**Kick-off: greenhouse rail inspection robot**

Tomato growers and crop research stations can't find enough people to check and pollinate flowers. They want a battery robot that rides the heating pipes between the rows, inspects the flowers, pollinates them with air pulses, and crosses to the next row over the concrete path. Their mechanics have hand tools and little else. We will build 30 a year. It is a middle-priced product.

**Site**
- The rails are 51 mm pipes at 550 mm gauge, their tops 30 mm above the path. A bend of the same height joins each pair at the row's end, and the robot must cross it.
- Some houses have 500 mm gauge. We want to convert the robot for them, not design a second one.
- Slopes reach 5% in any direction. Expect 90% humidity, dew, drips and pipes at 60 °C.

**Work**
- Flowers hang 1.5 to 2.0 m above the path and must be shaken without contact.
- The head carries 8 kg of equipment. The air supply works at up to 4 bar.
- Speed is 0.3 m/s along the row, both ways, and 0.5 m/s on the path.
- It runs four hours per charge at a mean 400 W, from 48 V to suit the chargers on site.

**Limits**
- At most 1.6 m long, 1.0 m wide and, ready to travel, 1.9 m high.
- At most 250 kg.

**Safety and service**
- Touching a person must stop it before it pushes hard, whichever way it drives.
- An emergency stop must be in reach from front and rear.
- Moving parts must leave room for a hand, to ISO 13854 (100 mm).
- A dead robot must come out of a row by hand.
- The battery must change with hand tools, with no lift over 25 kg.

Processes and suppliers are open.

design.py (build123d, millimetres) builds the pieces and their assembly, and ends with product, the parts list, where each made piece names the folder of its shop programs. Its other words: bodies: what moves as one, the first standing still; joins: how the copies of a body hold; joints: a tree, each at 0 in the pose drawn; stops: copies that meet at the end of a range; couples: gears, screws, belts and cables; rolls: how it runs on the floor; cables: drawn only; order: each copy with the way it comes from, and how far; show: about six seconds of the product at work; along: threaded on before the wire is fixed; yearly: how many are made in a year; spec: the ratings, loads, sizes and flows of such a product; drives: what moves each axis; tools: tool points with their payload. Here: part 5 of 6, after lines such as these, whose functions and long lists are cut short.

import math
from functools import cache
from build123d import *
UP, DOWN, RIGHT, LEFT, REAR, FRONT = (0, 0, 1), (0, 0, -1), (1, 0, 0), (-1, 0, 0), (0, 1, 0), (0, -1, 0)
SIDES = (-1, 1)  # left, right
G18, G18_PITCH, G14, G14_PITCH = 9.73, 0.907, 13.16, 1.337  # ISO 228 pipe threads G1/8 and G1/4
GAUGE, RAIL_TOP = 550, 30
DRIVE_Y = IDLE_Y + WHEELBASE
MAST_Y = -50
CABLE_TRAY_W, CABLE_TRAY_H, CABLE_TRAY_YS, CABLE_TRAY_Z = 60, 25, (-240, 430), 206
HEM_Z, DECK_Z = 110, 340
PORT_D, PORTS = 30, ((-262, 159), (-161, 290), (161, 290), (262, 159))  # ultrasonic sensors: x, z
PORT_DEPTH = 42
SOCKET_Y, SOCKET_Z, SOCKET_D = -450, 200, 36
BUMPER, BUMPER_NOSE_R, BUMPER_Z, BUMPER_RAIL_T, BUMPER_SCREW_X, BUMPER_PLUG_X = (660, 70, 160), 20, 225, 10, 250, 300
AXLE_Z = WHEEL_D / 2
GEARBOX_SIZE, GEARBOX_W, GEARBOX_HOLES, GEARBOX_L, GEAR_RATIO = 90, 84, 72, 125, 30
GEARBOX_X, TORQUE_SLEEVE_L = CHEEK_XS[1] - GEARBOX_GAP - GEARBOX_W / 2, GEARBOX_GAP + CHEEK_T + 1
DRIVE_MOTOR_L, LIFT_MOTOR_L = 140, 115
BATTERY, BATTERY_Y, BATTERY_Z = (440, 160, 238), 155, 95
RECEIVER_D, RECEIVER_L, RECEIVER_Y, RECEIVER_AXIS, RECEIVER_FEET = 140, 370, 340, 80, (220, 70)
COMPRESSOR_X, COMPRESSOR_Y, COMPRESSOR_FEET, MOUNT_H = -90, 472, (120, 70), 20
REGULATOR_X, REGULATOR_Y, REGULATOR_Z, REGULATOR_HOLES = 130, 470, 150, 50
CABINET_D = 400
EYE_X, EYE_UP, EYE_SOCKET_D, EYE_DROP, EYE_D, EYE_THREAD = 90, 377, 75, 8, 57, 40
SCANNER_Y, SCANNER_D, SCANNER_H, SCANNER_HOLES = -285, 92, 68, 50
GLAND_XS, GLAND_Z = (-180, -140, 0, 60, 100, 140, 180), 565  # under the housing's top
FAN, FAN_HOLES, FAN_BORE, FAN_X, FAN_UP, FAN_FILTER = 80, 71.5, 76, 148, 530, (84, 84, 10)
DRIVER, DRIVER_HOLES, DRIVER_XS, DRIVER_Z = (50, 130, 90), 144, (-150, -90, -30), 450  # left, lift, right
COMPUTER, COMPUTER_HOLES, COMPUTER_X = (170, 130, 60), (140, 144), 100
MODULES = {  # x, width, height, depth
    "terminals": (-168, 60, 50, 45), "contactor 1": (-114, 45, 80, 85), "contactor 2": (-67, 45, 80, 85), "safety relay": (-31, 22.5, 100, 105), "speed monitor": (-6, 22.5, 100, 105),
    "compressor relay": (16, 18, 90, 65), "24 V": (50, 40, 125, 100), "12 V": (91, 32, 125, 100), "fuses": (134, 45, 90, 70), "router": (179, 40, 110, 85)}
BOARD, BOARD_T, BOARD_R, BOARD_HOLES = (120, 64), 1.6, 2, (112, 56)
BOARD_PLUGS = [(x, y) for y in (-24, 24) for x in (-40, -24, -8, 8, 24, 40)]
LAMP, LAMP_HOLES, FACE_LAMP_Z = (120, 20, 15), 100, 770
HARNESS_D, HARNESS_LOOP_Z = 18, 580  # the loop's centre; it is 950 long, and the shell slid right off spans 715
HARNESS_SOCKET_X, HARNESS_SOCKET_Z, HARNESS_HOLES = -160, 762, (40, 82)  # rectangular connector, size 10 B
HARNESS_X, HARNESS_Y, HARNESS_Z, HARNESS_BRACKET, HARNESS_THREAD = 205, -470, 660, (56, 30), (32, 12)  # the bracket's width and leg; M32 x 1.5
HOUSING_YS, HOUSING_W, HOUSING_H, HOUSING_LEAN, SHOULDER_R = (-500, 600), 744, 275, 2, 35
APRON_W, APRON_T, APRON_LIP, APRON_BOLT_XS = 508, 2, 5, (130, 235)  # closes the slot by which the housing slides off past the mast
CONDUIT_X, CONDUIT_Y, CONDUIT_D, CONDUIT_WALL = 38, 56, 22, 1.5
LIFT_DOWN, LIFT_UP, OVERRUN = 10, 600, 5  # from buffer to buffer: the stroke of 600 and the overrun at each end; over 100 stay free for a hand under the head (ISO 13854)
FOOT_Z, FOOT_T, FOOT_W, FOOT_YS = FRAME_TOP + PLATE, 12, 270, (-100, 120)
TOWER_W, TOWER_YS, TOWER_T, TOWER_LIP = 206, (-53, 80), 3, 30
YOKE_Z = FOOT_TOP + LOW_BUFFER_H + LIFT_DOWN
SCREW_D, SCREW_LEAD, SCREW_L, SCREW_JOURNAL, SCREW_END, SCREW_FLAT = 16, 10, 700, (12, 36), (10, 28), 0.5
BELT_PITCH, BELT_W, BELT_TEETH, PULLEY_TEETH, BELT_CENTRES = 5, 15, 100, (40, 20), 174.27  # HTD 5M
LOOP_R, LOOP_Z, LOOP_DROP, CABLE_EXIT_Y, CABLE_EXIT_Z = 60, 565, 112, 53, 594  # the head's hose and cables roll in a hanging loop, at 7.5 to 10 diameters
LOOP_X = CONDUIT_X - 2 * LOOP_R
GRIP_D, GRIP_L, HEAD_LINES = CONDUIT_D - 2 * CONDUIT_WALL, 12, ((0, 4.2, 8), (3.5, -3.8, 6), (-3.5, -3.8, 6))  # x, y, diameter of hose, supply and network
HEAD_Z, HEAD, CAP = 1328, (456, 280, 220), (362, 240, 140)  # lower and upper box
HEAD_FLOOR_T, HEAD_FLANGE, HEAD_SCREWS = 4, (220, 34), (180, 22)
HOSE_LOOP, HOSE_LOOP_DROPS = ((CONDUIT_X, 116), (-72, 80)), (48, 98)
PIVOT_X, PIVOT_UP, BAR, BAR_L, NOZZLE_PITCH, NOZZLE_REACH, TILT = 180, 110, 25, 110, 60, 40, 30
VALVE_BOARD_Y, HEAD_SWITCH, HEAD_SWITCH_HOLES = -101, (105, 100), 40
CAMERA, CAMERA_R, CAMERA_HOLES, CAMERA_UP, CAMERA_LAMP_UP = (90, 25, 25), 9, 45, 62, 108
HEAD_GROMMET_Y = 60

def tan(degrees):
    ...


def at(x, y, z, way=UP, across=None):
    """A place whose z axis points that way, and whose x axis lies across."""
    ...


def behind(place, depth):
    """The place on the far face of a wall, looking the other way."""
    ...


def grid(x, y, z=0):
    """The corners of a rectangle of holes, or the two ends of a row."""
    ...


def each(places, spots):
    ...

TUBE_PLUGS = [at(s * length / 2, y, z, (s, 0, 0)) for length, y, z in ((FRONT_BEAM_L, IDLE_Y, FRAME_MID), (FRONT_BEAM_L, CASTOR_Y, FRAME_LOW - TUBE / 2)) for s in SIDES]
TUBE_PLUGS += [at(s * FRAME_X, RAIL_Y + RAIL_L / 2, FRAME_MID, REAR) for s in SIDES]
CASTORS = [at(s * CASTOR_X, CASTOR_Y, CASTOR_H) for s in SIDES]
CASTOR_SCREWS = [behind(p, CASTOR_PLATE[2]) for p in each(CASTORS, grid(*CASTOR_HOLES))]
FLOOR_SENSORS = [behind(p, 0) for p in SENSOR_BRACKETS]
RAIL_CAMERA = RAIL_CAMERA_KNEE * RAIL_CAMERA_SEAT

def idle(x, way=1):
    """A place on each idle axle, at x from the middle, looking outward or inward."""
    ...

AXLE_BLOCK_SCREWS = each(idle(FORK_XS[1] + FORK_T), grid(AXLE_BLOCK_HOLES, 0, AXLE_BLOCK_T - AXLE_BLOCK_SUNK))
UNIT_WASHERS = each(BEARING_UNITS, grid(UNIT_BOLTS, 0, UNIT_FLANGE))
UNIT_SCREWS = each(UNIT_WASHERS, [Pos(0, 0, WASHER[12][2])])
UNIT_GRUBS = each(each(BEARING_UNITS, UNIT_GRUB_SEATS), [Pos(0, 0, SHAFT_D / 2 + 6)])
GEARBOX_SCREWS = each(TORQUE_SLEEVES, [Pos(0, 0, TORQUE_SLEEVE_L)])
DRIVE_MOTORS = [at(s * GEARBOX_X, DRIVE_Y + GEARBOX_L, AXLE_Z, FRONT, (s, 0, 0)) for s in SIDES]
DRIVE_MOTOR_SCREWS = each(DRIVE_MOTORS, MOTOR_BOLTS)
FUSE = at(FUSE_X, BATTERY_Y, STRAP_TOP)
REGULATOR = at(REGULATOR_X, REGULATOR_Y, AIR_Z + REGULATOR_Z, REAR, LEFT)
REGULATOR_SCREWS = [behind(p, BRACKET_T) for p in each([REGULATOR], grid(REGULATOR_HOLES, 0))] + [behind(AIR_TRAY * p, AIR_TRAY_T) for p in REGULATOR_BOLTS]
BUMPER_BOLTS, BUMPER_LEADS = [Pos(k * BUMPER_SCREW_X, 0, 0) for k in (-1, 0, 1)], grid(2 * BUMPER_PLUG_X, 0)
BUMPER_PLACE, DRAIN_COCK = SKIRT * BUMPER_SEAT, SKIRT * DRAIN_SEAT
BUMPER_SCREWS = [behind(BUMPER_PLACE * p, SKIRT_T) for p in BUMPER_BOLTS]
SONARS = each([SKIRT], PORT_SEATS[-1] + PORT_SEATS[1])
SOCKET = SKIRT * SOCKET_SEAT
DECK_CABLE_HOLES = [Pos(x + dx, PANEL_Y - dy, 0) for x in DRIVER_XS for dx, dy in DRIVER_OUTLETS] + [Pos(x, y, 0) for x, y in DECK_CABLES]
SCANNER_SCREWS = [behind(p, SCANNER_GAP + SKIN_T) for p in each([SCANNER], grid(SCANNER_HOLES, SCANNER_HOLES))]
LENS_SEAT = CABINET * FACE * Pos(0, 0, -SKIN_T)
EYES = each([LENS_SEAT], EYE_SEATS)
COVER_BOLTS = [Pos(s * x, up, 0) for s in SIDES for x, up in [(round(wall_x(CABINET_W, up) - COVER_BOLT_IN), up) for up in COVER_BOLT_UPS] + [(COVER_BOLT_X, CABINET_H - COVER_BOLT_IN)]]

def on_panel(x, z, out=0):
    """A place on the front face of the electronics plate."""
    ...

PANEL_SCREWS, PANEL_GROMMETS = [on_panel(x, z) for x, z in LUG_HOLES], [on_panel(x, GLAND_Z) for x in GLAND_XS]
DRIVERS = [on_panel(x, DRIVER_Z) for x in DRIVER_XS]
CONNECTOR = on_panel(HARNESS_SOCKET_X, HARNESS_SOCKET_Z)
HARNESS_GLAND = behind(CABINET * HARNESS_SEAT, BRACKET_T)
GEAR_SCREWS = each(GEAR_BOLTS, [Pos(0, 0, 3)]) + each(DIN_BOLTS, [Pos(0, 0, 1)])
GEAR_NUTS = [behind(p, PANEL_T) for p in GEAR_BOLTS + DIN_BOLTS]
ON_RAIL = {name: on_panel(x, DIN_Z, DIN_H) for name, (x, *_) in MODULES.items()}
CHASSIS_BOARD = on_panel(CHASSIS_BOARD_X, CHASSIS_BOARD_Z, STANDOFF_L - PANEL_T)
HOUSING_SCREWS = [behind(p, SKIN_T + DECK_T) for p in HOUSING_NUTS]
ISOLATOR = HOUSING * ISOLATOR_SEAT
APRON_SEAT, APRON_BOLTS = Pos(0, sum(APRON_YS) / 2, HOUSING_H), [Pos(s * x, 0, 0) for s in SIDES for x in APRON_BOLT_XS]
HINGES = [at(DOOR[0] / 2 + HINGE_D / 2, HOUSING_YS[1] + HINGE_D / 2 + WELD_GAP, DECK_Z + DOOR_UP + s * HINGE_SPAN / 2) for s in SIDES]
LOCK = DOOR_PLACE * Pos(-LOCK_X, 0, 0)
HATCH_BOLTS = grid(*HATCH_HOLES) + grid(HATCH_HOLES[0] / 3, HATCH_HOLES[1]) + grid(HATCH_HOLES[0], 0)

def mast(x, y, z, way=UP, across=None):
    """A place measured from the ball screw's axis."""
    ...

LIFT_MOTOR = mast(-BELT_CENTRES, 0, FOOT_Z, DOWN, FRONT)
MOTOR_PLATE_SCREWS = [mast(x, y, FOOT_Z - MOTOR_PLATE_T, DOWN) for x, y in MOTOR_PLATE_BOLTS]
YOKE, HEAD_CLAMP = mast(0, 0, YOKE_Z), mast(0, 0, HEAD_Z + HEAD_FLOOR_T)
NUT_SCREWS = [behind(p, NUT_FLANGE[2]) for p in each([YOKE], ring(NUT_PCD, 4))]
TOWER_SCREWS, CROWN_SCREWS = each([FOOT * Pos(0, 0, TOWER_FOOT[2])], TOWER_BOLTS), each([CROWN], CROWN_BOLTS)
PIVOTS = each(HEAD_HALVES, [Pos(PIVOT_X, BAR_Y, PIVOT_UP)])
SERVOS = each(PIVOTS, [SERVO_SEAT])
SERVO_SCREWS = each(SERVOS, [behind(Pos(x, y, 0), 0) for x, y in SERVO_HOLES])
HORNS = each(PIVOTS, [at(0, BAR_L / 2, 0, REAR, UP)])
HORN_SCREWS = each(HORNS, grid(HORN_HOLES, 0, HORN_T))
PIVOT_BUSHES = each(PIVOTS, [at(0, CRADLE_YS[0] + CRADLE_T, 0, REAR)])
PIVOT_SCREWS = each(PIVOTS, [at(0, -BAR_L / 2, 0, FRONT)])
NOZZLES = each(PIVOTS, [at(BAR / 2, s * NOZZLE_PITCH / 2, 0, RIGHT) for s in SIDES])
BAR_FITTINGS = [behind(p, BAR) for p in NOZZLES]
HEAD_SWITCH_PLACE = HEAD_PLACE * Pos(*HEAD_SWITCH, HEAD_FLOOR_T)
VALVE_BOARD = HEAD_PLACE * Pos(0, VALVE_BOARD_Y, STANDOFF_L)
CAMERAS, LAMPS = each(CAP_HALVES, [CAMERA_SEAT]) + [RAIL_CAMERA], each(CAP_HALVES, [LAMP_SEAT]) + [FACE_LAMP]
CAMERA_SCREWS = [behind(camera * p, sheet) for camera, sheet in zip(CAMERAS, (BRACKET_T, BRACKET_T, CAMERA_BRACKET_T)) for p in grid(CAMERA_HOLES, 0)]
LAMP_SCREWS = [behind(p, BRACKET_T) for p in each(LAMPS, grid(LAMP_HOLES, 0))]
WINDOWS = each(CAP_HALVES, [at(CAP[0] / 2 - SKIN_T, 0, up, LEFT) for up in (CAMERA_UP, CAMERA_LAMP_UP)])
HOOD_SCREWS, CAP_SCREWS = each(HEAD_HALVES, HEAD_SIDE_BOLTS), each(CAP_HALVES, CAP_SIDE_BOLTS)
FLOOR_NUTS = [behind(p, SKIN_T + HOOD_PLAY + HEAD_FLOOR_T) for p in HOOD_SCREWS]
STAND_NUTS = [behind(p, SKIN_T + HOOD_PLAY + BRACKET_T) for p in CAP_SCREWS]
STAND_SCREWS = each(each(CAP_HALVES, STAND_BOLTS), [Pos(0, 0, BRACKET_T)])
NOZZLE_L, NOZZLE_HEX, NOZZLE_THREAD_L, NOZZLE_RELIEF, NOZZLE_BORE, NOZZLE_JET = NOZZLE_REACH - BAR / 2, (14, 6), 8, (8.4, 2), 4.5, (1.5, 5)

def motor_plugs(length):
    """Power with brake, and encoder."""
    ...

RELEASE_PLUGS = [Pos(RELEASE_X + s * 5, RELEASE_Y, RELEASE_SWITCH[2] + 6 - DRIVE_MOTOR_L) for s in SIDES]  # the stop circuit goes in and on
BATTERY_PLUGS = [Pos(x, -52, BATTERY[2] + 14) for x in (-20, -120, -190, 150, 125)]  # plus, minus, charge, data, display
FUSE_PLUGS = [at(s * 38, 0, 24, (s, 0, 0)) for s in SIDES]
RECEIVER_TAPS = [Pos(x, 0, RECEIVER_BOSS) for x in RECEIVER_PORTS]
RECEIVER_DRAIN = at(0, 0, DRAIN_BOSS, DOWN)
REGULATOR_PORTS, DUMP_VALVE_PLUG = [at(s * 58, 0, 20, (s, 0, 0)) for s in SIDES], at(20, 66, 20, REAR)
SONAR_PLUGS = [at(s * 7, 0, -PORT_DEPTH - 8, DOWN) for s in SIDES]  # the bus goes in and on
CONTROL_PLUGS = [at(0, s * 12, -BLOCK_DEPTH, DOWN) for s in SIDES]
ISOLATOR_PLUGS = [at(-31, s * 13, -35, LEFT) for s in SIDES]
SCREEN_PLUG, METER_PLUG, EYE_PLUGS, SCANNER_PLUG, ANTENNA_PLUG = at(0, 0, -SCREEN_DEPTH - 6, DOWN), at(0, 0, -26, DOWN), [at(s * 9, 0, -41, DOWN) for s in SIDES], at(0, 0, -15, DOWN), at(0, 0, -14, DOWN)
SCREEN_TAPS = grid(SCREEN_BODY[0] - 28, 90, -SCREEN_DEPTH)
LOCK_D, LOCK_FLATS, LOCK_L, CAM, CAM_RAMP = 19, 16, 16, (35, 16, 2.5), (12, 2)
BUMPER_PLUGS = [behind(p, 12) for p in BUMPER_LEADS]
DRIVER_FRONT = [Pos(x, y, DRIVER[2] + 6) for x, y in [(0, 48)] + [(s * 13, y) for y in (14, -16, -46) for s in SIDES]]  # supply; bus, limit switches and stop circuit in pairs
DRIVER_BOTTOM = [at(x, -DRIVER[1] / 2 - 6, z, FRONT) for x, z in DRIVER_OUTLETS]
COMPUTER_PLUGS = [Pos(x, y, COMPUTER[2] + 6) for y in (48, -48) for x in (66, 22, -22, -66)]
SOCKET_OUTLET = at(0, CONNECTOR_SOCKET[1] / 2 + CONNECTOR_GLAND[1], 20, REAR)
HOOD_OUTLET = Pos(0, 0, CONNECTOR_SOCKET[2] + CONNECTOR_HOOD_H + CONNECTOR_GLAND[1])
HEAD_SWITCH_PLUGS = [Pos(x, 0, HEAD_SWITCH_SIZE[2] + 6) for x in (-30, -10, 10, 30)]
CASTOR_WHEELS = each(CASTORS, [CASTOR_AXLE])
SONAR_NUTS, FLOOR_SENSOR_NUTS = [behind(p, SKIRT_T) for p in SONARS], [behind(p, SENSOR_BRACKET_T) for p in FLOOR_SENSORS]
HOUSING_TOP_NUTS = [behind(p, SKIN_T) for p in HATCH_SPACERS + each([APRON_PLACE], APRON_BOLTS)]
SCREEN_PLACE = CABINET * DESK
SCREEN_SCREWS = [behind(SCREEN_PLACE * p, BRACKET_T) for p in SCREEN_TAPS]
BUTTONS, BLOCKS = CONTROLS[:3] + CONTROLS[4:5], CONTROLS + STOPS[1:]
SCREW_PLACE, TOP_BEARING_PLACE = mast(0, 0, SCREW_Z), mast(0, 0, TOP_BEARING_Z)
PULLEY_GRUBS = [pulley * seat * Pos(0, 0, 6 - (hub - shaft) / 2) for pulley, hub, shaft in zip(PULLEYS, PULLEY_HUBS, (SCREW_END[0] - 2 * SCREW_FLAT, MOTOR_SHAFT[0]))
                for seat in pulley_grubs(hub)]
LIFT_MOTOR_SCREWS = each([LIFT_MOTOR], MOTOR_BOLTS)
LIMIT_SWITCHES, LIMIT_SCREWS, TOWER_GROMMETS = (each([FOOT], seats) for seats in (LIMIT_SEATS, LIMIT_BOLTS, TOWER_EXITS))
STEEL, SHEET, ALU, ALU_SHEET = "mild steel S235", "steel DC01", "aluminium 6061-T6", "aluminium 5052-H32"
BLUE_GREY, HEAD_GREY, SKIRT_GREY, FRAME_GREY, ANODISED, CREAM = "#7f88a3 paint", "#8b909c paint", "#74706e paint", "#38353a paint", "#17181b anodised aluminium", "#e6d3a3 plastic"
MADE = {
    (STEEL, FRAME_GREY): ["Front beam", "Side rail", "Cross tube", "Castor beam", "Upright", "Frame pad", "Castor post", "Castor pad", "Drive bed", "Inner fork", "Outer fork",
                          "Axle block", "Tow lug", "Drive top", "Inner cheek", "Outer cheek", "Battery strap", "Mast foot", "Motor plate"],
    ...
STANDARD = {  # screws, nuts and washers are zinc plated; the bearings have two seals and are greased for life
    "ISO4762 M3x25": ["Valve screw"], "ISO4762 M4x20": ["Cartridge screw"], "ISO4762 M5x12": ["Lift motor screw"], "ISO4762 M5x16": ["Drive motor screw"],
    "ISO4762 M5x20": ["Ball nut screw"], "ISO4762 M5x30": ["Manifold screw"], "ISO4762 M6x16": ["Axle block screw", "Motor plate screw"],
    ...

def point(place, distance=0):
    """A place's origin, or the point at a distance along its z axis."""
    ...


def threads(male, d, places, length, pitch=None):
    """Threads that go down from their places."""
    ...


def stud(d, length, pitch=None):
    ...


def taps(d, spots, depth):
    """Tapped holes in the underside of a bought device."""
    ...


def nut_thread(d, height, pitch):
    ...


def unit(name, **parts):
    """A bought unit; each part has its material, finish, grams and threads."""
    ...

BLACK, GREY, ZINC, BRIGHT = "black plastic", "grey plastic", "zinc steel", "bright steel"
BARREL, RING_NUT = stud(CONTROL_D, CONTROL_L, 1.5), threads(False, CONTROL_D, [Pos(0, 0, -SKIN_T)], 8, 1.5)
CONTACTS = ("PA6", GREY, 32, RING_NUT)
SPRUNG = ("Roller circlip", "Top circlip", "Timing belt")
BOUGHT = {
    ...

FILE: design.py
    **unit("battery isolator, rotary switch 63 A 60 V DC, 22 mm hole", Isolator_knob=("PA6", BLACK, 55, BARREL), Isolator_contacts=("PA6", GREY, 160, RING_NUT)),
    **unit("charging socket 60 V 30 A with sprung flap, IP54", Charging_socket=("PA6", BLACK, 140, stud(SOCKET_D, 20, 1.5)), Socket_nut=("PA6", BLACK, 5, nut_thread(SOCKET_D, 6, 1.5))),
    **unit("air receiver 5 litres, 10 bar, five ports G1/4",
           Air_receiver=("steel", "#24508f paint", 3200, threads(False, G14, [*RECEIVER_TAPS, RECEIVER_DRAIN], 10, G14_PITCH) + taps(6, grid(*RECEIVER_FEET), 9))),
    **unit("oil-free compressor 48 V 250 W, 45 l/min, 7 bar, with check valve, unloader and thermal cut-out", Compressor=("aluminium", "aluminium", 3900)),
    **unit("rubber buffer mount 20 x 20 M6, two tapped holes", Rubber_mount=("rubber", "black rubber", 18, threads(False, 6, [Pos(0, 0, MOUNT_H), at(0, 0, 0, DOWN)], 6.5))),
    **unit("filter-regulator 0.5 to 8 bar with gauge and 24 V 2 W dump valve, push-in 8", Regulator=("aluminium", "#c9ccd0 paint", 520, taps(4, grid(REGULATOR_HOLES, 0), 8))),
    **unit("safety valve G1/4, 8 bar", Safety_valve=("brass", "brass", 45, stud(G14, 9, G14_PITCH))),
    **unit("bulkhead drain cock G1/4 with wings and spout, push-in 8, 16 bar", Drain_cock=("brass", "brass", 55, stud(G14, 12, G14_PITCH)), Drain_nut=("brass", "brass", 5, nut_thread(G14, 5, G14_PITCH))),
    **unit("push-in elbow G1/4, 8 mm tube, swivelling, 10 bar", Drain_elbow=("brass", "nickel", 22, stud(G14, 6, G14_PITCH))),
    **unit("union G1/4 of a PTFE leader hose with stainless braid, 460 long, 230 C, 20 bar", Leader_fitting=("brass", "brass", 28, stud(G14, 6, G14_PITCH))),
    **unit("pressure switch G1/4, 5 to 7 bar, 24 V", Pressure_switch=("PA6", BLACK, 80, stud(G14, 9, G14_PITCH))),
    **unit("push-in pneumatic fitting G1/4, 8 mm tube, straight, 10 bar", Receiver_fitting=("brass", "nickel", 22, stud(G14, 6, G14_PITCH))),
    **unit("push-in pneumatic fitting G1/8, 6 mm tube, straight, 10 bar", Nozzle_fitting=("brass", "nickel", 14, stud(G18, 6, G18_PITCH))),
    **unit("push-in elbow G1/8, 8 mm tube, swivelling, 10 bar", Manifold_elbow=("brass", "nickel", 14, stud(G18, 6, G18_PITCH))),
    **unit("blanking plug G1/8 with sealing ring", Manifold_plug=("steel", ZINC, 6, stud(G18, 7, G18_PITCH))),
    **unit("fast solenoid valve 2/2, 24 V 4 W, to 100 Hz, 8 bar, sub-base with seal, push-in 6", Air_valve=("PPS", BLACK, 60)),
    **unit("ultrasonic sensor M30, 24 V 0.5 W, RS-485, 0.05 to 3 m, IP67", Ultrasonic_sensor=("PBT", "#17181a plastic", 70, stud(PORT_D, PORT_DEPTH, 1.5)),
           Sensor_washer=("PA6", "#a9a6a2 plastic", 1), Sensor_nut=("PA6", BLACK, 3, nut_thread(PORT_D, 5, 1.5))),
    **unit("short-range ultrasonic sensor M30, 24 V 0.5 W, RS-485, 30 to 250 mm, IP67", Floor_sensor=("PBT", "#17181a plastic", 70, stud(PORT_D, PORT_DEPTH, 1.5)),
           Floor_sensor_washer=("PA6", "#a9a6a2 plastic", 1), Floor_sensor_nut=("PA6", BLACK, 3, nut_thread(PORT_D, 5, 1.5))),
    **unit("safety bumper 660 x 70 x 160 on its rail, 90 of overtravel, two break contacts, 24 V, IP65",
           Bumper_rail=("aluminium", "aluminium", 460, taps(5, BUMPER_BOLTS, 9)), Bumper=("foam", "black rubber", 650)),
    **unit("touch screen 10 inch, 12 V 10 W, panel mount, IP65", Touch_screen=("ABS", "#e4e0dc plastic", 1100, taps(4, SCREEN_TAPS, 8)),
           Screen_glass=("glass", "#c4cad8 plastic", 60), Screen_clamp=(ZINC, ZINC, 120)),
    **unit("LED head lamp 24 V 3 W, M40, IP67", Eye_lamp=("aluminium", "#2a2624 paint", 110, stud(EYE_THREAD, 35, 1.5)), Eye_glass=("glass", "chrome", 30),
           Eye_nut=("PA6", BLACK, 4, nut_thread(EYE_THREAD, 5, 1.5))),
    **unit("charge display for the battery's display port, backlit, 0.3 W, snap-in", Charge_meter=("ABS", "#019ade plastic", 40)),
    **unit("push button 22 mm, flush, one make contact, 24 V", Button_contacts=CONTACTS,
           Button_bezel=("zinc", "chrome", 24, BARREL), Green_button=("PC", "#19c98a plastic", 2.5), White_button=("PC", "white plastic", 2.5)),
    **unit("key switch 22 mm, off and on, two make contacts, 24 V", Key_switch_contacts=CONTACTS, Key_switch=("zinc", "chrome", 24, BARREL), Key_switch_lock=("zinc", BLACK, 20)),
    **unit("emergency stop 22 mm, 40 mm mushroom, two break contacts, 24 V", Stop_contacts=CONTACTS, Stop_collar=("PA6", BLACK, 14, BARREL), Stop_button=("PA6", "#d81e2c plastic", 14)),
    **unit("laser scanner 360 deg, 12 V 7 W, Ethernet, IP67", Laser_scanner=("aluminium", "#15161a paint", 620, taps(4, grid(SCANNER_HOLES, SCANNER_HOLES), 9)), Scanner_window=("PC", "#0a6478 plastic", 45)),
    **unit("dome antenna for WLAN and 4G, M12 stud", Antenna=("ASA", BLACK, 70, stud(12, 14, 1))),
    **unit("weld-on lift-off barrel hinge 10 x 50", Hinge_pin=(STEEL, BLUE_GREY, 18), Hinge_cap=(STEEL, BLUE_GREY, 11)),
    **unit("cam lock 19 x 16, cranked cam 35, quarter turn with detent", Lock_barrel=("zinc", "chrome", 18, stud(LOCK_D, LOCK_L, 1)), Lock_plug=("zinc", "chrome", 12),
           Lock_cam=(ZINC, ZINC, 14), Lock_nut=(ZINC, ZINC, 3, nut_thread(LOCK_D, 3, 1))),
    **unit("servo drive 48 V, 15 A, 45 A peak, CANopen, two-channel safe torque off, braking resistor, brake output 24 V 1 A with its own supply input", Servo_drive=("aluminium", "#202226 paint", 550)),
    **unit("fanless industrial computer with graphics module, 12 V 45 W, CAN, Ethernet", Computer=("aluminium", "grey steel", 1500)),
    "DIN rail": {"bought": "top-hat rail TS 35 x 7.5, 400 long", "material": ZINC, "finish": ZINC, "grams": 140},
    **unit("distribution terminal block 80 A with blade fuses, for top-hat rail", Terminal_block=("PA6", GREY, 160)),
    **unit("contactor, two poles 63 A 60 V DC, coil 24 V 3 W, mirror contact", Contactor=("PA6", "#d8d8d4 plastic", 380)),
    **unit("safety relay, two channels, 24 V 2 W, manual reset, four safety contacts 6 A", Safety_relay=("PC", "#f0c410 plastic", 190)),
    **unit("safe speed monitor for two encoders, a limit for each direction, 24 V 3 W, two safety contacts, 15 ms", Speed_monitor=("PC", "#f0c410 plastic", 180)),
    **unit("power relay 16 A 60 V DC with 10 A fuse, coil 24 V 0.5 W", Compressor_relay=("PA6", GREY, 80)),
    **unit("DC converter 48 V to 24 V, 10 A 240 W", Converter_24_V=("aluminium", "aluminium", 560)),
    **unit("DC converter 48 V to 12 V, 10 A 120 W", Converter_12_V=("aluminium", "aluminium", 480)),
    **unit("fuse block with ten blade fuses in a 24 V and a 12 V group, for top-hat rail", Fuse_block=("PA6", GREY, 130)),
    **unit("industrial router with five-port switch and power over Ethernet by its own booster, 12 V 8 W", Router=("steel", "#2b3f66 paint", 400)),
    **unit("rectangular connector size 10 B with locking lever and glands, keyed: modules for Ethernet, for the screen's data and for 25 contacts of 4 A 50 V",
           Harness_socket=("aluminium", "#9a9c9e paint", 260), Harness_plug=("aluminium", "#9a9c9e paint", 170)),
    **unit("split cable gland M32 x 1.5 for a harness of 18 mm, with lock nut", Harness_gland=("PA6", GREY, 24, stud(*HARNESS_THREAD, 1.5)),
           Harness_nut=("PA6", GREY, 6, nut_thread(HARNESS_THREAD[0], 7, 1.5))),
    **unit("axial fan 80 x 80 x 25, 24 V 2 W, 64 m3/h, with finger guard and M4 inserts", Fan=("PBT", BLACK, 90, taps(4, grid(FAN_HOLES, FAN_HOLES), 10))),
    **unit("filter grille 80 x 80 with washable mat under a snap-on cover", Fan_filter=("ABS", BLACK, 25)),
    **unit("LED light bar 24 V 6 W", Lamp=("aluminium", "aluminium", 70, taps(3, grid(LAMP_HOLES, 0), 6))),
    **unit("stereo depth camera, 2 W, power over Ethernet", Camera=("aluminium", "#303236 paint", 90, taps(3, grid(CAMERA_HOLES, 0), 6))),
    **unit("Ethernet switch, three ports with power over Ethernet, 24 V 8 W", Head_switch=("steel", "#2b3f66 paint", 170, taps(4, grid(HEAD_SWITCH_HOLES, 0), 8))),
    **unit("temperature and humidity probe M12, I2C, 3.3 V 0.05 W", Climate_probe=("PA6", BLACK, 12, stud(12, 20, 1))),
    **unit("digital servo, standard size, metal gears, round horn, 5 to 7 V, 2 N m", Tilt_servo=("PA6-GF30", BLACK, 58), Servo_spline=("brass", "brass", 1.2), Servo_horn=("aluminium", "aluminium", 3)),
    **unit("flanged plain bush 8 x 10 x 5.5, flange 15, plastic", Pivot_bush=("PA6", "dark grey plastic", 0.4)),
    **unit("shoulder screw 8 x 10, M6, ISO 7379, 12.9", Pivot_screw=("alloy steel 12.9", "blackened steel", 11, threads(True, 6, [Pos(0, 0, -2.6)], 8.4))),
}
PIECES = {
    **{name: {"folder": name.lower().replace(" ", "_"), "material": material, "finish": finish} for (material, finish), names in MADE.items() for name in names},
    **{name: {"bought": standard, "finish": BRIGHT if standard.startswith("BEARING") else ZINC} for standard, names in STANDARD.items() for name in names},
    **{name: {**data, "flexible": True} if name in SPRUNG else data for name, data in BOUGHT.items()},
}
PIECES["Nozzle"]["threads"] = threads(True, G18, [Pos(0, 0, -NOZZLE_RELIEF[1])], NOZZLE_THREAD_L - NOZZLE_RELIEF[1], G18_PITCH)
PIECES["Nozzle bar"]["threads"] = threads(False, G18, [at(BAR / 2, s * NOZZLE_PITCH / 2, 0, RIGHT) for s in SIDES], BAR, G18_PITCH)


# Bodies, joins and joints; copy 1 of a pair is the left one

def of(piece, count=1, batch=0):
    """The names of a batch of copies."""
    return [f"{piece}-{batch * count + n + 1}" for n in range(count)]


def nth(k, *pieces):
    """One copy of each piece, counted from 0."""
    return [f"{piece}-{k + 1}" for piece in pieces]


def joined(how, firsts, seconds):
    """Each of the first copies with each of the second."""
    return [[a, b, how] for a in firsts for b in seconds]


def paired(how, firsts, seconds):
    return [[a, b, how] for a, b in zip(firsts, seconds)]


def hinge(name, on, moves, place, **more):
    return {"name": name, "type": "hinge", "on": on, "moves": moves, "at": point(place), "axis": [round(v, 4) + 0 for v in place.z_axis.direction], **more}


HANDS = list(enumerate(("left", "right")))
BODIES = {"base": []}
JOINTS, COUPLES, DRIVES = [], [], []
for k, hand in HANDS:
    wheel, rotor, roller, castor, bar = (f"{hand} {name}" for name in ("wheel", "rotor", "roller", "castor", "nozzles"))
    BODIES |= {
        wheel: nth(k, "Drive shaft", "Gearbox output", "Gearbox key", "Wheel key", "Roller core", "Roller tyre", "Wheel centre", "Floor tyre", "End washer", "End screw")
        + of("Flange bearing inner", 2, k) + of("Bearing set screw", 4, k),
        rotor: nth(k, "Drive rotor", "Gearbox input"),
        roller: nth(k, "Idle roller", "Idle core", "Roller bearing outer") + nth(k + 2, "Roller bearing outer"),
        castor: nth(k, "Castor fork"),
        f"{castor} wheel": nth(k, "Castor wheel"),
        bar: nth(k, "Nozzle bar", "Pivot screw", "Servo horn", "Servo spline") + of("Nozzle", 2, k) + of("Nozzle fitting", 2, k) + of("Horn screw", 2, k)}
    JOINTS += [
        hinge(wheel, "base", wheel, at(SIDES[k] * GEARBOX_X, DRIVE_Y, AXLE_Z, RIGHT)),
        hinge(rotor, "base", rotor, DRIVE_MOTORS[k]),
        hinge(roller, "base", roller, idle(GAUGE / 2)[k]),
        hinge(castor, "base", castor, CASTORS[k]),
        hinge(f"{castor} wheel", castor, f"{castor} wheel", CASTOR_WHEELS[k])]
    COUPLES += [{"follows": rotor, "drive": wheel, "ratio": GEAR_RATIO, "between": nth(k, "Gearbox input", "Gearbox output"), "unit": True}]
    DRIVES += [{"joint": wheel, "by": nth(k, "Drive motor", "Drive rotor"), "rated": 34, "peak": 100, "speed": 600, "brake": True},
               {"joint": bar, "by": nth(k, "Tilt servo", "Servo spline"), "rated": 0.5, "peak": 1.5, "speed": 60}]
BODIES |= {
    "head": nth(0, "Yoke", "Ball nut", "Conduit", "Head floor", "Head clamp", "Manifold", "Manifold plug", "Manifold elbow", "Valve board", "Head switch", "Climate probe", "Probe nut",
                "Lower hood", "Upper hood", "Hood grommet")
    + [name for piece in ("Post", "Conduit set screw", "Hose grommet", "Manifold screw", "Nozzle cradle", "Pivot bush", "Tilt servo", "Head switch screw", "Lower hood end",
                          "Upper hood end", "Camera stand", "Camera", "Lamp", "Camera collar") for name in of(piece, 2)]
    + [name for piece in ("Ball nut screw", "Clamp screw", "Head floor screw", "Air valve", "Cradle screw", "Camera screw", "Lamp screw", "Camera window") for name in of(piece, 4)]
    + of("Valve screw", 8) + of("Servo screw", 8) + of("Hood screw", 12) + of("Head nut", 16) + of("Standoff", 4, 1) + of("Board screw", 4, 1) + of("Cable grip", 3)[1:],
    "ball screw": nth(0, "Ball screw", "Screw spacer", "Screw lock nut", "Screw pulley", "Top bearing inner", "Top circlip") + of("Thrust bearing inner", 2) + of("Pulley set screw", 2),
    "lift rotor": nth(0, "Lift rotor", "Motor pulley") + of("Pulley set screw", 2, 1),
    "door": nth(0, "Service door", "Door keeper", "Lock barrel", "Lock nut") + of("Hinge cap", 2),
    "lock": nth(0, "Lock plug", "Lock cam")}
JOINTS += [
    {"name": "lift", "type": "slide", "on": "base", "moves": "head", "at": point(YOKE), "axis": list(UP), "range": [-LIFT_DOWN, LIFT_UP]},
    hinge("ball screw", "base", "ball screw", SCREW_PLACE),
    hinge("lift rotor", "base", "lift rotor", mast(-BELT_CENTRES, 0, FOOT_Z)),
    *[hinge(f"{hand} nozzles", "head", f"{hand} nozzles", PIVOTS[k] * at(0, 0, 0, FRONT), range=[-TILT, TILT]) for k, hand in HANDS],
    hinge("door", "base", "door", behind(HINGES[0], 0), range=[0, 182], after={"lock": 90}, holds_by=["Lock cam-1", "Housing top-1"]),
    hinge("lock", "door", "lock", LOCK, range=[0, 90], holds_by=["Lock barrel-1", "Lock plug-1"])]
COUPLES += [{"follows": "ball screw", "drive": "lift", "ratio": -360 / SCREW_LEAD, "between": ["Ball screw-1", "Ball nut-1"], "unit": True},
            {"follows": "lift rotor", "drive": "ball screw", "between": ["Motor pulley-1", "Screw pulley-1"], "belt": "Timing belt-1"}]
DRIVES += [{"joint": "lift", "by": ["Lift motor-1", "Lift rotor-1"], "rated": 600, "peak": 1800, "speed": 100, "brake": True}]

RAILS, CABINET_SIDES, HOUSING_SIDES = of("Side rail", 2), nth(0, "Left cabinet side", "Right cabinet side"), nth(0, "Left housing side", "Right housing side")
ON_DIN_RAIL = nth(0, "Terminal block", "Safety relay", "Speed monitor", "Compressor relay", "Converter 24 V", "Converter 12 V", "Fuse block", "Router") + of("Contactor", 2)
# Screws that turn or shake (drives, idlers, castors, lift, air supply, nozzle bars) go in with medium threadlocker, and pipe threads with sealant; neither is listed
# Glue is epoxy under the tyres, retaining compound in the crown, tape or silicone behind panes and lens, and the self-adhesive back of foam and rubber
JOINS = [
    *joined("weld", RAILS, nth(0, "Front beam", "Castor beam", "Battery tray") + of("Cross tube", 3) + of("Drive bed", 2)),
    *joined("weld", of("Front beam"), of("Inner fork", 2) + of("Outer fork", 2) + of("Upright", 2) + nth(0, "Floor sensor bracket", "Rail camera bracket")),
    *paired("weld", RAILS * 4, of("Upright", 10)[2:]), *paired("weld", of("Upright", 10), of("Frame pad", 10)), *paired("weld", RAILS, of("Cable tray", 2)),
    *joined("weld", nth(0, "Cross tube"), of("Frame pad", 2, 5)), *joined("weld", nth(1, "Cross tube"), of("Frame pad", 2, 6)), *joined("weld", of("Castor beam"), of("Castor post", 2)),
    *paired("weld", of("Castor post", 2), of("Castor pad", 2)),
    *joined("weld", nth(2, "Cross tube"), ["Tow lug-1", "Floor sensor bracket-2"]),
    *paired("crimp", of("Rivet nut", 6), RAILS * 3), *paired("press", of("Tube plug", 6), of("Front beam") * 2 + of("Castor beam") * 2 + RAILS),
    *paired("weld", of("Drive top", 2) * 2, of("Inner cheek", 2) + of("Outer cheek", 2)), *[join for k in (0, 1) for join in joined("press", of("Torque bush", 4, k), nth(k, "Outer cheek"))],
    *paired("press", of("Roller bearing outer", 4), of("Idle core", 2) * 2),
    *paired("glue", of("Idle roller", 2) + of("Roller tyre", 2) + of("Floor tyre", 2), of("Idle core", 2) + of("Roller core", 2) + of("Wheel centre", 2)),
    *joined("glue", of("Battery pad", 2), of("Battery strap")), *joined("press", of("Bracket nut", 2), of("Regulator bracket")),
    ["Front skirt-1", "Rear skirt-1", "weld"], *joined("weld", of("Deck"), nth(0, "Front skirt", "Rear skirt")), *joined("press", of("Deck nut", 4), of("Deck")),
    *joined("weld", nth(0, "Cabinet face", "Cabinet rim"), CABINET_SIDES), ["Cabinet face-1", "Cabinet rim-1", "weld"], ["Cabinet gasket-1", "Cabinet rim-1", "glue"], ["Scanner gasket-1", "Cabinet face-1", "glue"],
    ["Harness bracket-1", "Right cabinet side-1", "weld"], *joined("weld", of("Back gusset", 2), of("Cabinet back")), *paired("weld", of("Panel lug", 4), of("Back gusset", 2) * 2),
    *joined("weld", of("Well wall", 2), of("Cabinet face")), *paired("weld", of("Well wall", 2), of("Well floor", 2)), *joined("press", of("Cover nut", len(COVER_BOLTS)), of("Cabinet rim")),
    ["Face lens-1", "Cabinet face-1", "glue"], ["Charge meter-1", "Face lens-1", "snap"], ["Screen glass-1", "Touch screen-1", "glue"], *paired("glue", of("Eye glass", 2), of("Eye lamp", 2)),
    *joined("snap", ON_DIN_RAIL, of("DIN rail")), ["Apron seal-1", "Apron-1", "glue"],
    *joined("press", of("Standoff", 4) + of("Device nut", len(GEAR_NUTS)), of("Electronics plate")), *joined("press", of("Standoff", 4, 1) + of("Head nut", 4), of("Head floor")),
    *joined("weld", of("Housing top"), HOUSING_SIDES + of("Hinge pin", 2)), *joined("weld", of("Service door"), of("Hinge cap", 2) + of("Door keeper")),
    *joined("press", of("Housing nut", 4), HOUSING_SIDES[:1]), *joined("press", of("Housing nut", 4, 1), HOUSING_SIDES[1:]),
    *joined("glue", of("Housing top"), nth(0, "Door gasket", "Hatch gasket", "Tower gaiter")), *joined("press", of("Hatch nut", len(HOUSING_TOP_NUTS)), of("Housing top")),
    *joined("weld", of("Tower foot", 2) + of("Loop guide", 2), of("Tower")), *joined("weld", of("Loop guide", 2), of("Loop bracket")),
    *paired("press", of("Cable grip", 3), nth(0, "Loop bracket", "Yoke", "Head clamp")),
    *joined("press", of("Tower nut", 8), of("Tower")), *joined("glue", of("Guide tube", 2), of("Crown")), *joined("press", of("Tower pin", 2), of("Mast foot")),
    *paired("press", of("Guide bush", 4) + of("Wiper", 2), of("Guide tube", 2) * 3), ["Bearing cap-1", "Crown-1", "press"],
    *joined("clamp", of("Post", 2), nth(0, "Yoke", "Head clamp")),
    *paired("press", of("Pivot bush", 2), of("Nozzle cradle", 2)), *joined("press", of("Head nut", 4, 2), of("Lower hood")),
    *[join for k in (0, 1) for join in joined("press", of("Head nut", 2, 2 + k), nth(k, "Nozzle cradle")) + joined("press", of("Head nut", 2, 6 + k), nth(k, "Camera stand"))],
    *joined("weld", of("Lower hood"), of("Lower hood end", 2)), *joined("weld", of("Upper hood"), of("Upper hood end", 2)),
    *[join for k in (0, 1) for join in joined("glue", of("Camera window", 2, k), nth(k, "Upper hood end"))], *paired("glue", of("Camera collar", 2), of("Camera", 2)),
]


# Order of assembly

def put(copies, way=UP, travel=60):
    """One step; the way is a direction or a place, whose z axis is taken."""
    direction = way.z_axis.direction if isinstance(way, Location) else way
    return {"put": [copies] if isinstance(copies, str) else copies, "from": [round(v, 4) + 0 for v in direction], "travel": travel}


def fit(piece, places, numbers=None, travel=30):
    """Steps for copies that each come in along their own axis."""
    steps = {}
    for n in numbers or range(len(places)):
        step = put([], places[n], travel)
        steps.setdefault(tuple(step["from"]), step)["put"] += nth(n, piece)
    return list(steps.values())


def lead_in(copies, *moves):
    """A step whose way is several straight moves, told from the place outward."""
    return {"put": [copies] if isinstance(copies, str) else copies, "path": [[round(v, 3) for v in move] for move in moves]}


def batch(count, k):
    return range(count * k, count * (k + 1))


def group(name, steps, way=UP, travel=60):
    """What is built on the bench, and then put in as one."""
    return [{"group": name, "steps": steps}, put(f"@{name}", way, travel)]


def first(*copies):
    return {"put": list(copies)}


def drive_unit(k, hand):
    out, inward = (SIDES[k], 0, 0), (-SIDES[k], 0, 0)
    return group(f"{hand} drive", [
        first(*nth(k, "Drive top")), put(nth(k, "Inner cheek", "Outer cheek"), DOWN),
        *[put(nth(n, "Torque bush", "Torque sleeve"), out, 30) for n in batch(4, k)], put(nth(k, "Gearbox case", "Gearbox input", "Gearbox output"), DOWN, 120),
        *fit("Gearbox screw", GEARBOX_SCREWS, batch(4, k), 40), put(nth(k, "Drive motor", "Drive rotor", "Brake lever", "Release switch"), REAR), *fit("Drive motor screw", DRIVE_MOTOR_SCREWS, batch(4, k), 150),
        *group(f"{hand} shaft", [first(*nth(k, "Drive shaft")), put(nth(k, "Gearbox key"), REAR, 20)], out, 200),
        put(nth(2 * k, "Flange bearing housing", "Flange bearing inner"), inward), put(nth(2 * k + 1, "Flange bearing housing", "Flange bearing inner"), out, 200),
        *fit("Bearing washer", UNIT_WASHERS, batch(4, k)), *fit("Bearing screw", UNIT_SCREWS, batch(4, k), 40), *fit("Bearing set screw", UNIT_GRUBS, batch(4, k), 10),
        put(nth(k, "Wheel key"), REAR, 20),
        *group(f"{hand} rail wheel", [first(*nth(k, "Roller core")), put(nth(k, "Roller tyre"), out, 100)], out, 130),
        *group(f"{hand} floor wheel", [first(*nth(k, "Wheel centre")), put(nth(k, "Floor tyre"), out)], out),
        put(nth(k, "End washer"), out), put(nth(k, "End screw"), out)], DOWN, 220)


def idle_unit(k, hand):
    out, inward = (SIDES[k], 0, 0), (-SIDES[k], 0, 0)
    return group(f"{hand} idler", [
        first(*nth(k, "Idle core")), put(nth(k, "Idle roller"), out, 140), put(nth(k, "Roller bearing inner", "Roller bearing outer"), inward, 30), put(nth(k, "Idle axle"), out, 150),
        put(nth(k + 2, "Roller bearing inner", "Roller bearing outer"), out), put(nth(k, "Roller circlip"), inward, 20), put(nth(k + 2, "Roller circlip"), out)], DOWN, 130)


def nozzle_unit(k, hand):
    bar = [first(*nth(k, "Nozzle bar")), *fit("Nozzle", NOZZLES, batch(2, k)), *fit("Nozzle fitting", BAR_FITTINGS, batch(2, k)), *fit("Servo horn", HORNS, [k]), *fit("Horn screw", HORN_SCREWS, batch(2, k))]
    return group(f"{hand} nozzle unit", [
        first(*nth(k, "Nozzle cradle")), put(of("Head nut", 2, 2 + k), UP, 10), *fit("Pivot bush", PIVOT_BUSHES, [k], 10), *group(f"{hand} bar", bar),
        put(nth(k, "Tilt servo", "Servo spline"), behind(SERVOS[k], 0), 30), *fit("Servo screw", SERVO_SCREWS, batch(4, k), 35), *fit("Pivot screw", PIVOT_SCREWS, [k])], UP, 140)


def camera_unit(k, hand):
    return group(f"{hand} camera unit", [
        first(*nth(k, "Camera stand")), put(of("Head nut", 2, 6 + k), STAND_NUTS[2 * k], 10), put(nth(k, "Camera", "Lamp"), CAMERAS[k]),
        *fit("Camera screw", CAMERA_SCREWS, batch(2, k)), *fit("Lamp screw", LAMP_SCREWS, batch(2, k)), put(nth(k, "Camera collar"), CAMERAS[k], 20)])


FRAME_STEPS = [
    first("Front beam-1"), *[put(nth(k, fork), (SIDES[k], 0, 0), 180) for fork in ("Inner fork", "Outer fork") for k in (0, 1)],
    put(RAILS, REAR), put(of("Cross tube", 3)), put("Tow lug-1", DOWN), put(nth(0, "Castor beam") + of("Drive bed", 2), DOWN), put(of("Castor post", 2), DOWN), put(of("Castor pad", 2), DOWN),
    put(of("Upright", 10)), put(of("Frame pad", 14)),
    put("Battery tray-1", DOWN, 130), put(of("Floor sensor bracket", 2), DOWN, 50), put("Rail camera bracket-1", FRONT), put("Cable tray-1", LEFT), put("Cable tray-2", RIGHT), put(of("Rivet nut", 6)),
    *fit("Tube plug", TUBE_PLUGS, travel=20)]
AIR_STEPS = [
    first("Air tray-1"), *group("receiver", [first("Air receiver-1"), put("Drain elbow-1", DOWN)]), put(of("Rubber mount", 4)), put(of("Receiver screw", 4) + of("Mount screw", 4), DOWN),
    put("Compressor-1"), put(of("Mount screw", 4, 1), UP, 12),
    put(nth(0, "Leader fitting", "Receiver fitting", "Safety valve", "Pressure switch")),
    *group("regulator", [first("Regulator bracket-1"), put(of("Bracket nut", 2), UP, 10), put("Regulator-1", REAR), *fit("Regulator screw", REGULATOR_SCREWS, batch(2, 0))], UP, 180),
    *fit("Regulator screw", REGULATOR_SCREWS, batch(2, 1))]
SHELL_STEPS = [
    first("Deck-1"), put("Front skirt-1", DOWN), put("Rear skirt-1", DOWN), put(of("Deck nut", 4), DOWN, 10), put(of("Deck grommet", len(DECK_CABLE_HOLES)), UP, 10),
    *fit("Sensor washer", SONARS), *fit("Ultrasonic sensor", SONARS, travel=60), *fit("Sensor nut", SONAR_NUTS, travel=55), put("Charging socket-1", SOCKET), put("Socket nut-1", behind(SOCKET, 0)),
    put(nth(0, "Bumper rail", "Bumper"), BUMPER_PLACE), *fit("Bumper screw", BUMPER_SCREWS), put("Drain cock-1", DRAIN_COCK), put("Drain nut-1", behind(DRAIN_COCK, 0))]
GUIDE_STEPS = [
    first("Crown-1"), put("Bearing cap-1"), put(of("Upper buffer", 2), DOWN),
    *[step for k, hand in HANDS for step in group(f"{hand} guide", [
        first(*nth(k, "Guide tube")), put(nth(k, "Guide bush"), DOWN), put(nth(k + 2, "Guide bush")), put(nth(k, "Wiper")), put(nth(k, "Bush set screw"), FRONT)])],
    put(nth(0, "Upper tie", "Lower tie"), REAR), put(of("Tie screw", 4), REAR)]
TOWER_STEPS = [
    first("Tower-1"), put("Tower foot-1", LEFT), put("Tower foot-2", RIGHT),
    put(of("Tower nut", 8), FRONT, 10), *group("loop guides", [first("Loop bracket-1"), put(of("Loop guide", 2), DOWN)], UP, 820),
    put(of("Limit switch", 2), REAR, 30), *fit("Limit screw", LIMIT_SCREWS), put("Cable grip-1"), *fit("Tower grommet", TOWER_GROMMETS)]
MAST_STEPS = [
    first("Mast foot-1"), put("Thrust cartridge-1"), *[put(nth(k, "Thrust bearing inner", "Thrust bearing outer")) for k in (0, 1)], put("Thrust cap-1"), put(of("Cartridge screw", 4)),
    put(of("Lower buffer", 2)), put("Motor plate-1", DOWN), *fit("Motor plate screw", MOTOR_PLATE_SCREWS, batch(2, 0)), put(nth(0, "Lift motor", "Lift rotor")), *fit("Lift motor screw", LIFT_MOTOR_SCREWS, travel=120),
    *group("screw", [first("Ball screw-1", "Ball nut-1"), put("Yoke-1", UP, 600), *fit("Ball nut screw", NUT_SCREWS), put(nth(0, "Top bearing inner", "Top bearing outer")), put("Top circlip-1")], UP, 90),
    put("Screw spacer-1", DOWN), put("Screw lock nut-1", DOWN), put(nth(0, "Screw pulley", "Motor pulley"), DOWN), *fit("Pulley set screw", PULLEY_GRUBS, travel=12),
    {"put": ["Timing belt-1"], "in_place": "wound"},  # it is slipped over the pulleys while the motor plate is slack
    *fit("Motor plate screw", MOTOR_PLATE_SCREWS, batch(2, 1), 50),  # the belt is drawn taut, and all four are tightened
    put(of("Guard spacer", 2), DOWN), put("Belt guard-1", DOWN), put(of("Guard screw", 2), DOWN),
    put(of("Post", 2) + of("Conduit")), put(of("Clamp screw", 2), FRONT), put("Conduit set screw-1", REAR), put("Cable grip-2", DOWN, 20),
    put(of("Tower pin", 2), UP, 30), *group("tower", TOWER_STEPS, UP, 1220), put(of("Tower screw", 4), UP, 30), *group("crown", GUIDE_STEPS, UP, 460), *fit("Crown screw", CROWN_SCREWS),
    put("Tower cover-1", REAR), put(of("Tower cover screw", 8), REAR)]
BACK_STEPS = [
    first("Cabinet back-1"), put(of("Back gusset", 2), FRONT, 120), put(of("Panel lug", 4), FRONT, 120), put(of("Back grommet", len(GLAND_XS)), REAR, 10),
    put("Fan-1", FRONT), put("Fan filter-1", REAR), put(of("Fan screw", 4), REAR)]
PLATE_STEPS = [
    first("Electronics plate-1"), put(of("Standoff", 4) + of("Device nut", len(GEAR_NUTS)), REAR, 20), put(of("Plate grommet", len(GLAND_XS)), FRONT, 10),
    put(of("Servo drive", 3) + nth(0, "Computer", "DIN rail", "Chassis board"), FRONT), put(nth(0, "Harness socket", "Harness plug"), FRONT),
    put(of("Device screw", len(GEAR_SCREWS)), FRONT, 140), put(of("Board screw", 4), FRONT),
    put(ON_DIN_RAIL, FRONT), put("Lamp-3", FRONT), *fit("Lamp screw", LAMP_SCREWS, batch(2, 2))]
INTO_FACE, INTO_DESK = behind(LENS_SEAT, 0), behind(SCREEN_PLACE, 0)

CABINET_STEPS = [
    first("Cabinet face-1"), put(of("Well wall", 2), INTO_DESK), put(of("Well floor", 2), INTO_DESK), put(CABINET_SIDES[0], LEFT),
    *group("right wall", [first(CABINET_SIDES[1]), put("Harness bracket-1", LEFT)], RIGHT, 120),
    *group("rim", [first("Cabinet rim-1"), put(of("Cover nut", len(COVER_BOLTS)), FRONT, 10)], REAR), put("Cabinet gasket-1", REAR), put(of("Cover spacer", len(COVER_BOLTS)), REAR),
    put("Face lens-1", INTO_FACE, 30),
    *[put(nth(k, "Eye lamp", "Eye glass"), LENS_SEAT) for k in (0, 1)], put(of("Eye nut", 2), INTO_FACE, 45), put("Charge meter-1", LENS_SEAT),
    put(nth(0, "Touch screen", "Screen glass"), SCREEN_PLACE), put(of("Screen clamp", 2), INTO_DESK, 50), *fit("Screen screw", SCREEN_SCREWS),
    *[put(pair, SCREEN_PLACE) for pair in (["Button bezel-1", "Green button-1"], ["Button bezel-2", "White button-1"], ["Button bezel-3", "White button-2"], ["Button bezel-4", "Green button-2"],
                                           nth(0, "Key switch", "Key switch lock"), nth(0, "Stop collar", "Stop button"))],
    *[lead_in(blocks, INTO_DESK.z_axis.direction * 20, (-s * 50, 0, 0), (0, 300, 0))
      for s, blocks in zip(SIDES, (of("Button contacts", 3), ["Key switch contacts-1", "Button contacts-4", "Stop contacts-1"]))],
    put("Scanner gasket-1"), put(nth(0, "Laser scanner", "Scanner window")), *fit("Scanner screw", SCANNER_SCREWS), put("Harness gland-1", DOWN, 30), put("Harness nut-1", UP, 20)]
DOOR_STEPS = [first("Service door-1"), put(of("Hinge cap", 2), RIGHT), put("Door keeper-1", FRONT), put(nth(0, "Lock barrel", "Lock plug"), REAR), put("Lock nut-1", FRONT)]
HOUSING_STEPS = [
    first("Housing top-1"), put(of("Hatch nut", len(HOUSING_TOP_NUTS)), DOWN, 10),
    *[step for k in (0, 1) for step in group(f"housing side {k + 1}", [first(HOUSING_SIDES[k]), put(of("Housing nut", 4, k), UP, 10)], (SIDES[k], 0, 0))],
    put(of("Hinge pin", 2), REAR), put("Door gasket-1", REAR), put(nth(0, "Hatch gasket", "Tower gaiter")),
    put("Isolator knob-1", ISOLATOR), lead_in("Isolator contacts-1", ISOLATOR.z_axis.direction * -50, (0, 0, -220)),
    put(nth(1, "Stop collar", "Stop button")), put("Stop contacts-2", DOWN, 20), put(nth(2, "Stop collar", "Stop button"), REAR), put("Stop contacts-3", FRONT, 20), put("Antenna-1"), put("Antenna nut-1", DOWN),
    {"group": "door", "steps": DOOR_STEPS}, {**lead_in("@door", (0, 0, 17), (0, 40, 0)), "turn": {"at": point(HINGES[0]), "axis": list(DOWN), "angle": 90}},
    lead_in("Lock cam-1", (0, -30, 0), (0, 0, -170))]
HEAD_STEPS = [
    first("Head floor-1"), *fit("Head nut", FLOOR_NUTS, travel=10), put(of("Standoff", 4, 1) + of("Hose grommet", 2), DOWN, 20), put(nth(0, "Head clamp", "Valve board", "Head switch")),
    put(of("Head floor screw", 4) + of("Head switch screw", 2), DOWN), put(of("Board screw", 4, 1)), put("Climate probe-1", DOWN), put("Probe nut-1"),
    *group("manifold", [first("Manifold-1"), put("Manifold plug-1", FRONT), put("Manifold elbow-1", REAR), put(of("Air valve", 4)), put(of("Valve screw", 8), UP, 60)]), put(of("Manifold screw", 2), UP, 70),
    *[step for hand in HANDS for step in nozzle_unit(*hand)], put(of("Cradle screw", 4), DOWN)]
HOOD_PLACES = HOOD_SCREWS + STAND_SCREWS + CAP_SCREWS
ORDER = [
    *FRAME_STEPS,
    *[step for hand in HANDS for step in drive_unit(*hand) + idle_unit(*hand)], put(of("Drive washer", 8)), put(of("Drive screw", 8)),
    *fit("Axle block", idle(0)), *fit("Axle block screw", AXLE_BLOCK_SCREWS), *fit("Axle screw", idle(0, -1)),
    *[put(nth(k, "Castor plate", "Castor fork", "Castor wheel"), DOWN) for k in (0, 1)], *fit("Castor screw", CASTOR_SCREWS, travel=20),
    put(of("Floor sensor washer", 2), DOWN, 30), put(of("Floor sensor", 2), DOWN), *[lead_in(nth(k, "Floor sensor nut"), (0, 0, 55), (0, s * 120, 0)) for k, s in enumerate(SIDES)],
    put("Camera-3", RAIL_CAMERA), *fit("Camera screw", CAMERA_SCREWS, batch(2, 2), 100),
    *group("shell", SHELL_STEPS, UP, 350), put(of("Deck screw", 4) + of("Shell guide", 6)), put(of("Guide screw", 6)),
    *group("mast", MAST_STEPS, UP, 220), put(of("Foot screw", 4)),
    *group("back", BACK_STEPS), put(of("Back screw", 4)), *group("plate", PLATE_STEPS, FRONT, 150), *fit("Plate screw", PANEL_SCREWS),
    {"group": "housing", "steps": HOUSING_STEPS}, lead_in("@housing", (0, 0, 5), (0, HOUSING_YS[1] - HOUSING_YS[0] + 100, 0)), *fit("Housing screw", HOUSING_SCREWS, travel=DECK_Z - HEM_Z),
    *group("cabinet", CABINET_STEPS, FRONT, CABINET_D + 80), put(of("Cover screw", len(COVER_BOLTS)), REAR, 30),
    {"group": "apron", "steps": [first("Apron-1"), put("Apron seal-1", DOWN)]}, lead_in("@apron", (0, 0, 60), (APRON_W + 50, 0, 0)), put(of("Apron screw", len(APRON_BOLTS))),
    *group("head", HEAD_STEPS), put(of("Clamp screw", 2, 1), FRONT), put("Conduit set screw-2", REAR, 10), put("Cable grip-3", UP, 30),
    *group("lower box", [first("Lower hood-1"), put("Lower hood end-1", LEFT), put("Lower hood end-2", RIGHT), put(of("Head nut", 4, 2), DOWN, 10), put("Hood grommet-1")], UP, 230),
    *fit("Hood screw", HOOD_PLACES, batch(4, 0)), *[step for hand in HANDS for step in camera_unit(*hand)], *fit("Hood screw", HOOD_PLACES, batch(4, 1)),
    *group("upper box", [first("Upper hood-1"), put("Upper hood end-1", LEFT), put("Upper hood end-2", RIGHT), *fit("Camera window", WINDOWS)], UP, 150), *fit("Hood screw", HOOD_PLACES, batch(4, 2)),
    *group("air supply", AIR_STEPS, UP, 450), put(of("Frame screw", 6)[2:]),
    put("Battery-1", UP, 540), *group("strap", [first("Battery strap-1"), put(of("Battery pad", 2), DOWN, 80), put("Main fuse-1"), put(of("Fuse screw", 2))], UP, 420), put(of("Frame screw", 2)),
    put(of("Hatch spacer", len(HATCH_BOLTS))), put("Hatch-1"), put(of("Hatch screw", len(HATCH_BOLTS))),
]


# Cables and hoses

RED, DARK, SIGNAL, ORANGE, NETWORK, HOSE, YELLOW = "#b3201c rubber", "black rubber", "#55585c rubber", "#d86a1a rubber", "#2f7d4a rubber", "#12808c rubber", "#e0b020 rubber"
BEND = 3.2  # diameters
TRAY_LANE_Z, SKIRT_LANE_Y = CABLE_TRAY_Z + 7, 568


def run(body, d, corners):
    """Points along straight runs that meet in bends."""
    corners = [Vector(corner) for corner in corners]
    ways = [(b - a).normalized() for a, b in zip(corners, corners[1:])]
    marks = [(corners[0], ways[0])]
    for corner, before, after in zip(corners[1:], ways, ways[1:]):
        turn = before.get_angle(after)
        if turn > 1:
            reach = BEND * d * tan(turn / 2)
            marks += [(corner - before * reach, before), (corner + after * reach, after)]
    return [[body, [round(v, 2) for v in spot], [round(v, 4) + 0 for v in way]] for spot, way in marks + [(corners[-1], ways[-1])]]


def cable(d, finish, *corners, body="base"):
    return {"d": d, "finish": finish, "through": run(body, d, corners)}


def leave(plug, **level):
    """Out of a plug, as far as the given x, y or z."""
    (axis, value), = level.items()
    k = "xyz".index(axis)
    return [point(plug), point(plug, (value - point(plug)[k]) / tuple(plug.z_axis.direction)[k])]


def enter(plug, **level):
    return leave(plug, **level)[::-1]


def link(d, finish, start, end, *via, body="base", **level):
    """From plug to plug, crossing over at one level."""
    return cable(d, finish, *leave(start, **level), *via, *enter(end, **level), body=body)


def terminal(name, x, row):
    """A terminal in the upper (1) or lower (-1) row of a device on the rail."""
    _, _, height, depth = MODULES[name]
    return ON_RAIL[name] * Pos(x, row * (height / 2 - 9), depth)


def plugs(place, spots):
    return each([place], spots)


BOARD_SOCKETS = [Pos(x, y, BOARD_T + 8) for x, y in BOARD_PLUGS]
ON_BATTERY, ON_FUSE, ON_ISOLATOR = plugs(at(0, BATTERY_Y, BATTERY_Z), BATTERY_PLUGS), plugs(FUSE, FUSE_PLUGS), plugs(ISOLATOR, ISOLATOR_PLUGS)
ON_CHASSIS, ON_VALVE_BOARD, ON_COMPUTER = plugs(CHASSIS_BOARD, BOARD_SOCKETS), plugs(VALVE_BOARD, BOARD_SOCKETS), plugs(on_panel(COMPUTER_X, DRIVER_Z), COMPUTER_PLUGS)
ON_DRIVER = [plugs(p, DRIVER_FRONT + DRIVER_BOTTOM) for p in DRIVERS]
ON_SONAR, ON_BLOCK, ON_EYE = [plugs(p, SONAR_PLUGS) for p in SONARS + FLOOR_SENSORS], [plugs(p, CONTROL_PLUGS) for p in BLOCKS], [plugs(p, EYE_PLUGS) for p in EYES]
ON_REGULATOR, ON_HEAD_SWITCH, ON_BUMPER = plugs(REGULATOR, REGULATOR_PORTS), plugs(HEAD_SWITCH_PLACE, HEAD_SWITCH_PLUGS), plugs(BUMPER_PLACE, BUMPER_PLUGS)


def drive_cables(k):
    """Power with brake, and encoder: down through the deck, along the tray, and in behind the wheel."""
    found = []
    for d, finish, start, end, lane, z in zip((8, 6), (ORANGE, SIGNAL), ON_DRIVER[2 * k][7:], plugs(DRIVE_MOTORS[k], motor_plugs(DRIVE_MOTOR_L)), (280, 293), (258, 274)):
        x, y = SIDES[k] * lane, point(start)[1]
        found += [cable(d, finish, *leave(start, z=z), (x, y, z), (x, y + z - TRAY_LANE_Z, TRAY_LANE_Z), (x, point(end)[1], TRAY_LANE_Z), *enter(end, x=x))]
    return found


def gland(k, outside, level, x=0, z=0):
    """From the housing through a grommet in the cabinet's back, to a level ahead of the devices."""
    return [(GLAND_XS[k] + x, y, GLAND_Z + z) for y in (outside, level)]


def on_deck(x, d, rear, front):
    """A stretch that is tied down on the deck, beside the hatch, so that battery and air tray lift out."""
    return [(x, y, DECK_Z + d / 2 + 1) for y in (rear, front)]


def from_socket(name, z, *corners):
    """A lead of the harness on the plate: up from the socket, and along over the devices."""
    d, finish, (dx, dy) = HARNESS_LEADS[name]
    x, y, top = point(CONNECTOR * SOCKET_OUTLET)
    return cable(d, finish, (x + dx, y + dy, top), (x + dx, y + dy, z), (corners[0][0], y + dy, z), *corners)


def in_shell(name, z, *corners):
    """A lead of the harness in the shell: up from the gland, and on to its device ahead of all that stays on the deck."""
    d, finish, (dx, dy) = HARNESS_LEADS[name]
    x, y, top = point(HARNESS_GLAND, -HARNESS_THREAD[1])
    return cable(d, finish, (x + dx, y + dy, top), (x + dx, y + dy, z), *corners)


def harness():
    """Out of the hood, down, and in a loop across the cabinet up through the shell's gland."""
    loop_r = (HARNESS_X - HARNESS_SOCKET_X) / 2
    down = run("base", HARNESS_D, [*leave(CONNECTOR * HOOD_OUTLET, y=HARNESS_Y), (HARNESS_SOCKET_X, HARNESS_Y, HARNESS_LOOP_Z)])
    up = run("base", HARNESS_D, [(HARNESS_X, HARNESS_Y, HARNESS_LOOP_Z), point(HARNESS_GLAND, -HARNESS_THREAD[1])])
    return {"d": HARNESS_D, "finish": DARK, "through": [*down, ["base", [HARNESS_X - loop_r, HARNESS_Y, HARNESS_LOOP_Z - loop_r], list(RIGHT)], *up]}


def past_release(k):
    """From the bumper's end under the rear cross tube to a brake's release switch; and the start of the lead that goes on from there."""
    inner, outer = plugs(DRIVE_MOTORS[k], RELEASE_PLUGS)
    x, (behind_y, ahead_y) = point(inner)[0], RELEASE_LANE_YS
    lead = cable(4, YELLOW, *leave(ON_BUMPER[k], y=behind_y), (x, behind_y, BUMPER_Z), (x, behind_y, RELEASE_LANE_Z), (x, ahead_y, RELEASE_LANE_Z), *enter(inner, y=ahead_y))
    return lead, [*leave(outer, y=ahead_y - 10), (point(outer)[0], ahead_y - 10, RELEASE_LANE_Z), (SIDES[k] * RELEASE_RISER_X, ahead_y - 10, RELEASE_LANE_Z)]


def to_head(line, finish, before, after):
    """Into the tower, down and up again in a hanging loop, and through the conduit."""
    shift, side, d = HEAD_LINES[line]
    y, down, up, loop = MAST_Y + CONDUIT_Y + side, LOOP_X + shift, CONDUIT_X - shift, YOKE_Z - LOOP_DROP + shift
    fixed = run("base", d, [*before, (-TOWER_W / 2 - 50, y, CABLE_EXIT_Z + shift), (down, y, CABLE_EXIT_Z + shift), (down, y, LOOP_Z - GRIP_L)])
    hanging = [["base", [down, y, loop + (up - down) / 2], list(DOWN)], ["base", [(down + up) / 2, y, loop], list(RIGHT)]]
    return {"d": d, "finish": finish, "through": fixed + hanging + run("head", d, [(up, y, YOKE_Z - 5), (up, y, after[0]), *after[1:]])}


def into_cap(d, start, side, z, end):
    """From a plug in the lower box through the grommet to a camera or lamp."""
    x, y, lane = side * 5, MAST_Y + HEAD_GROMMET_Y + (5 if d > 4 else -5), MAST_Y + side * 100
    return cable(d, NETWORK if d > 4 else SIGNAL, *leave(start, z=z), (x, y, z), (x, y, point(end)[2]), (x + side * 40, lane, point(end)[2]), *enter(end, y=lane), body="head")


HEAD_DECK = HEAD_Z + HEAD_FLOOR_T
HOSE_BOW = ((22, 0), (48, 64), (74, 64))  # out from its valve and up: slack for the nozzles' tilt
LOOP_IN, LOOP_OUT = [(x, MAST_Y + y) for x, y in HOSE_LOOP]
LIFT_PLUGS = plugs(LIFT_MOTOR, motor_plugs(LIFT_MOTOR_L))
SONAR_RISER_X, REAR_LANE_Y = 312, 526
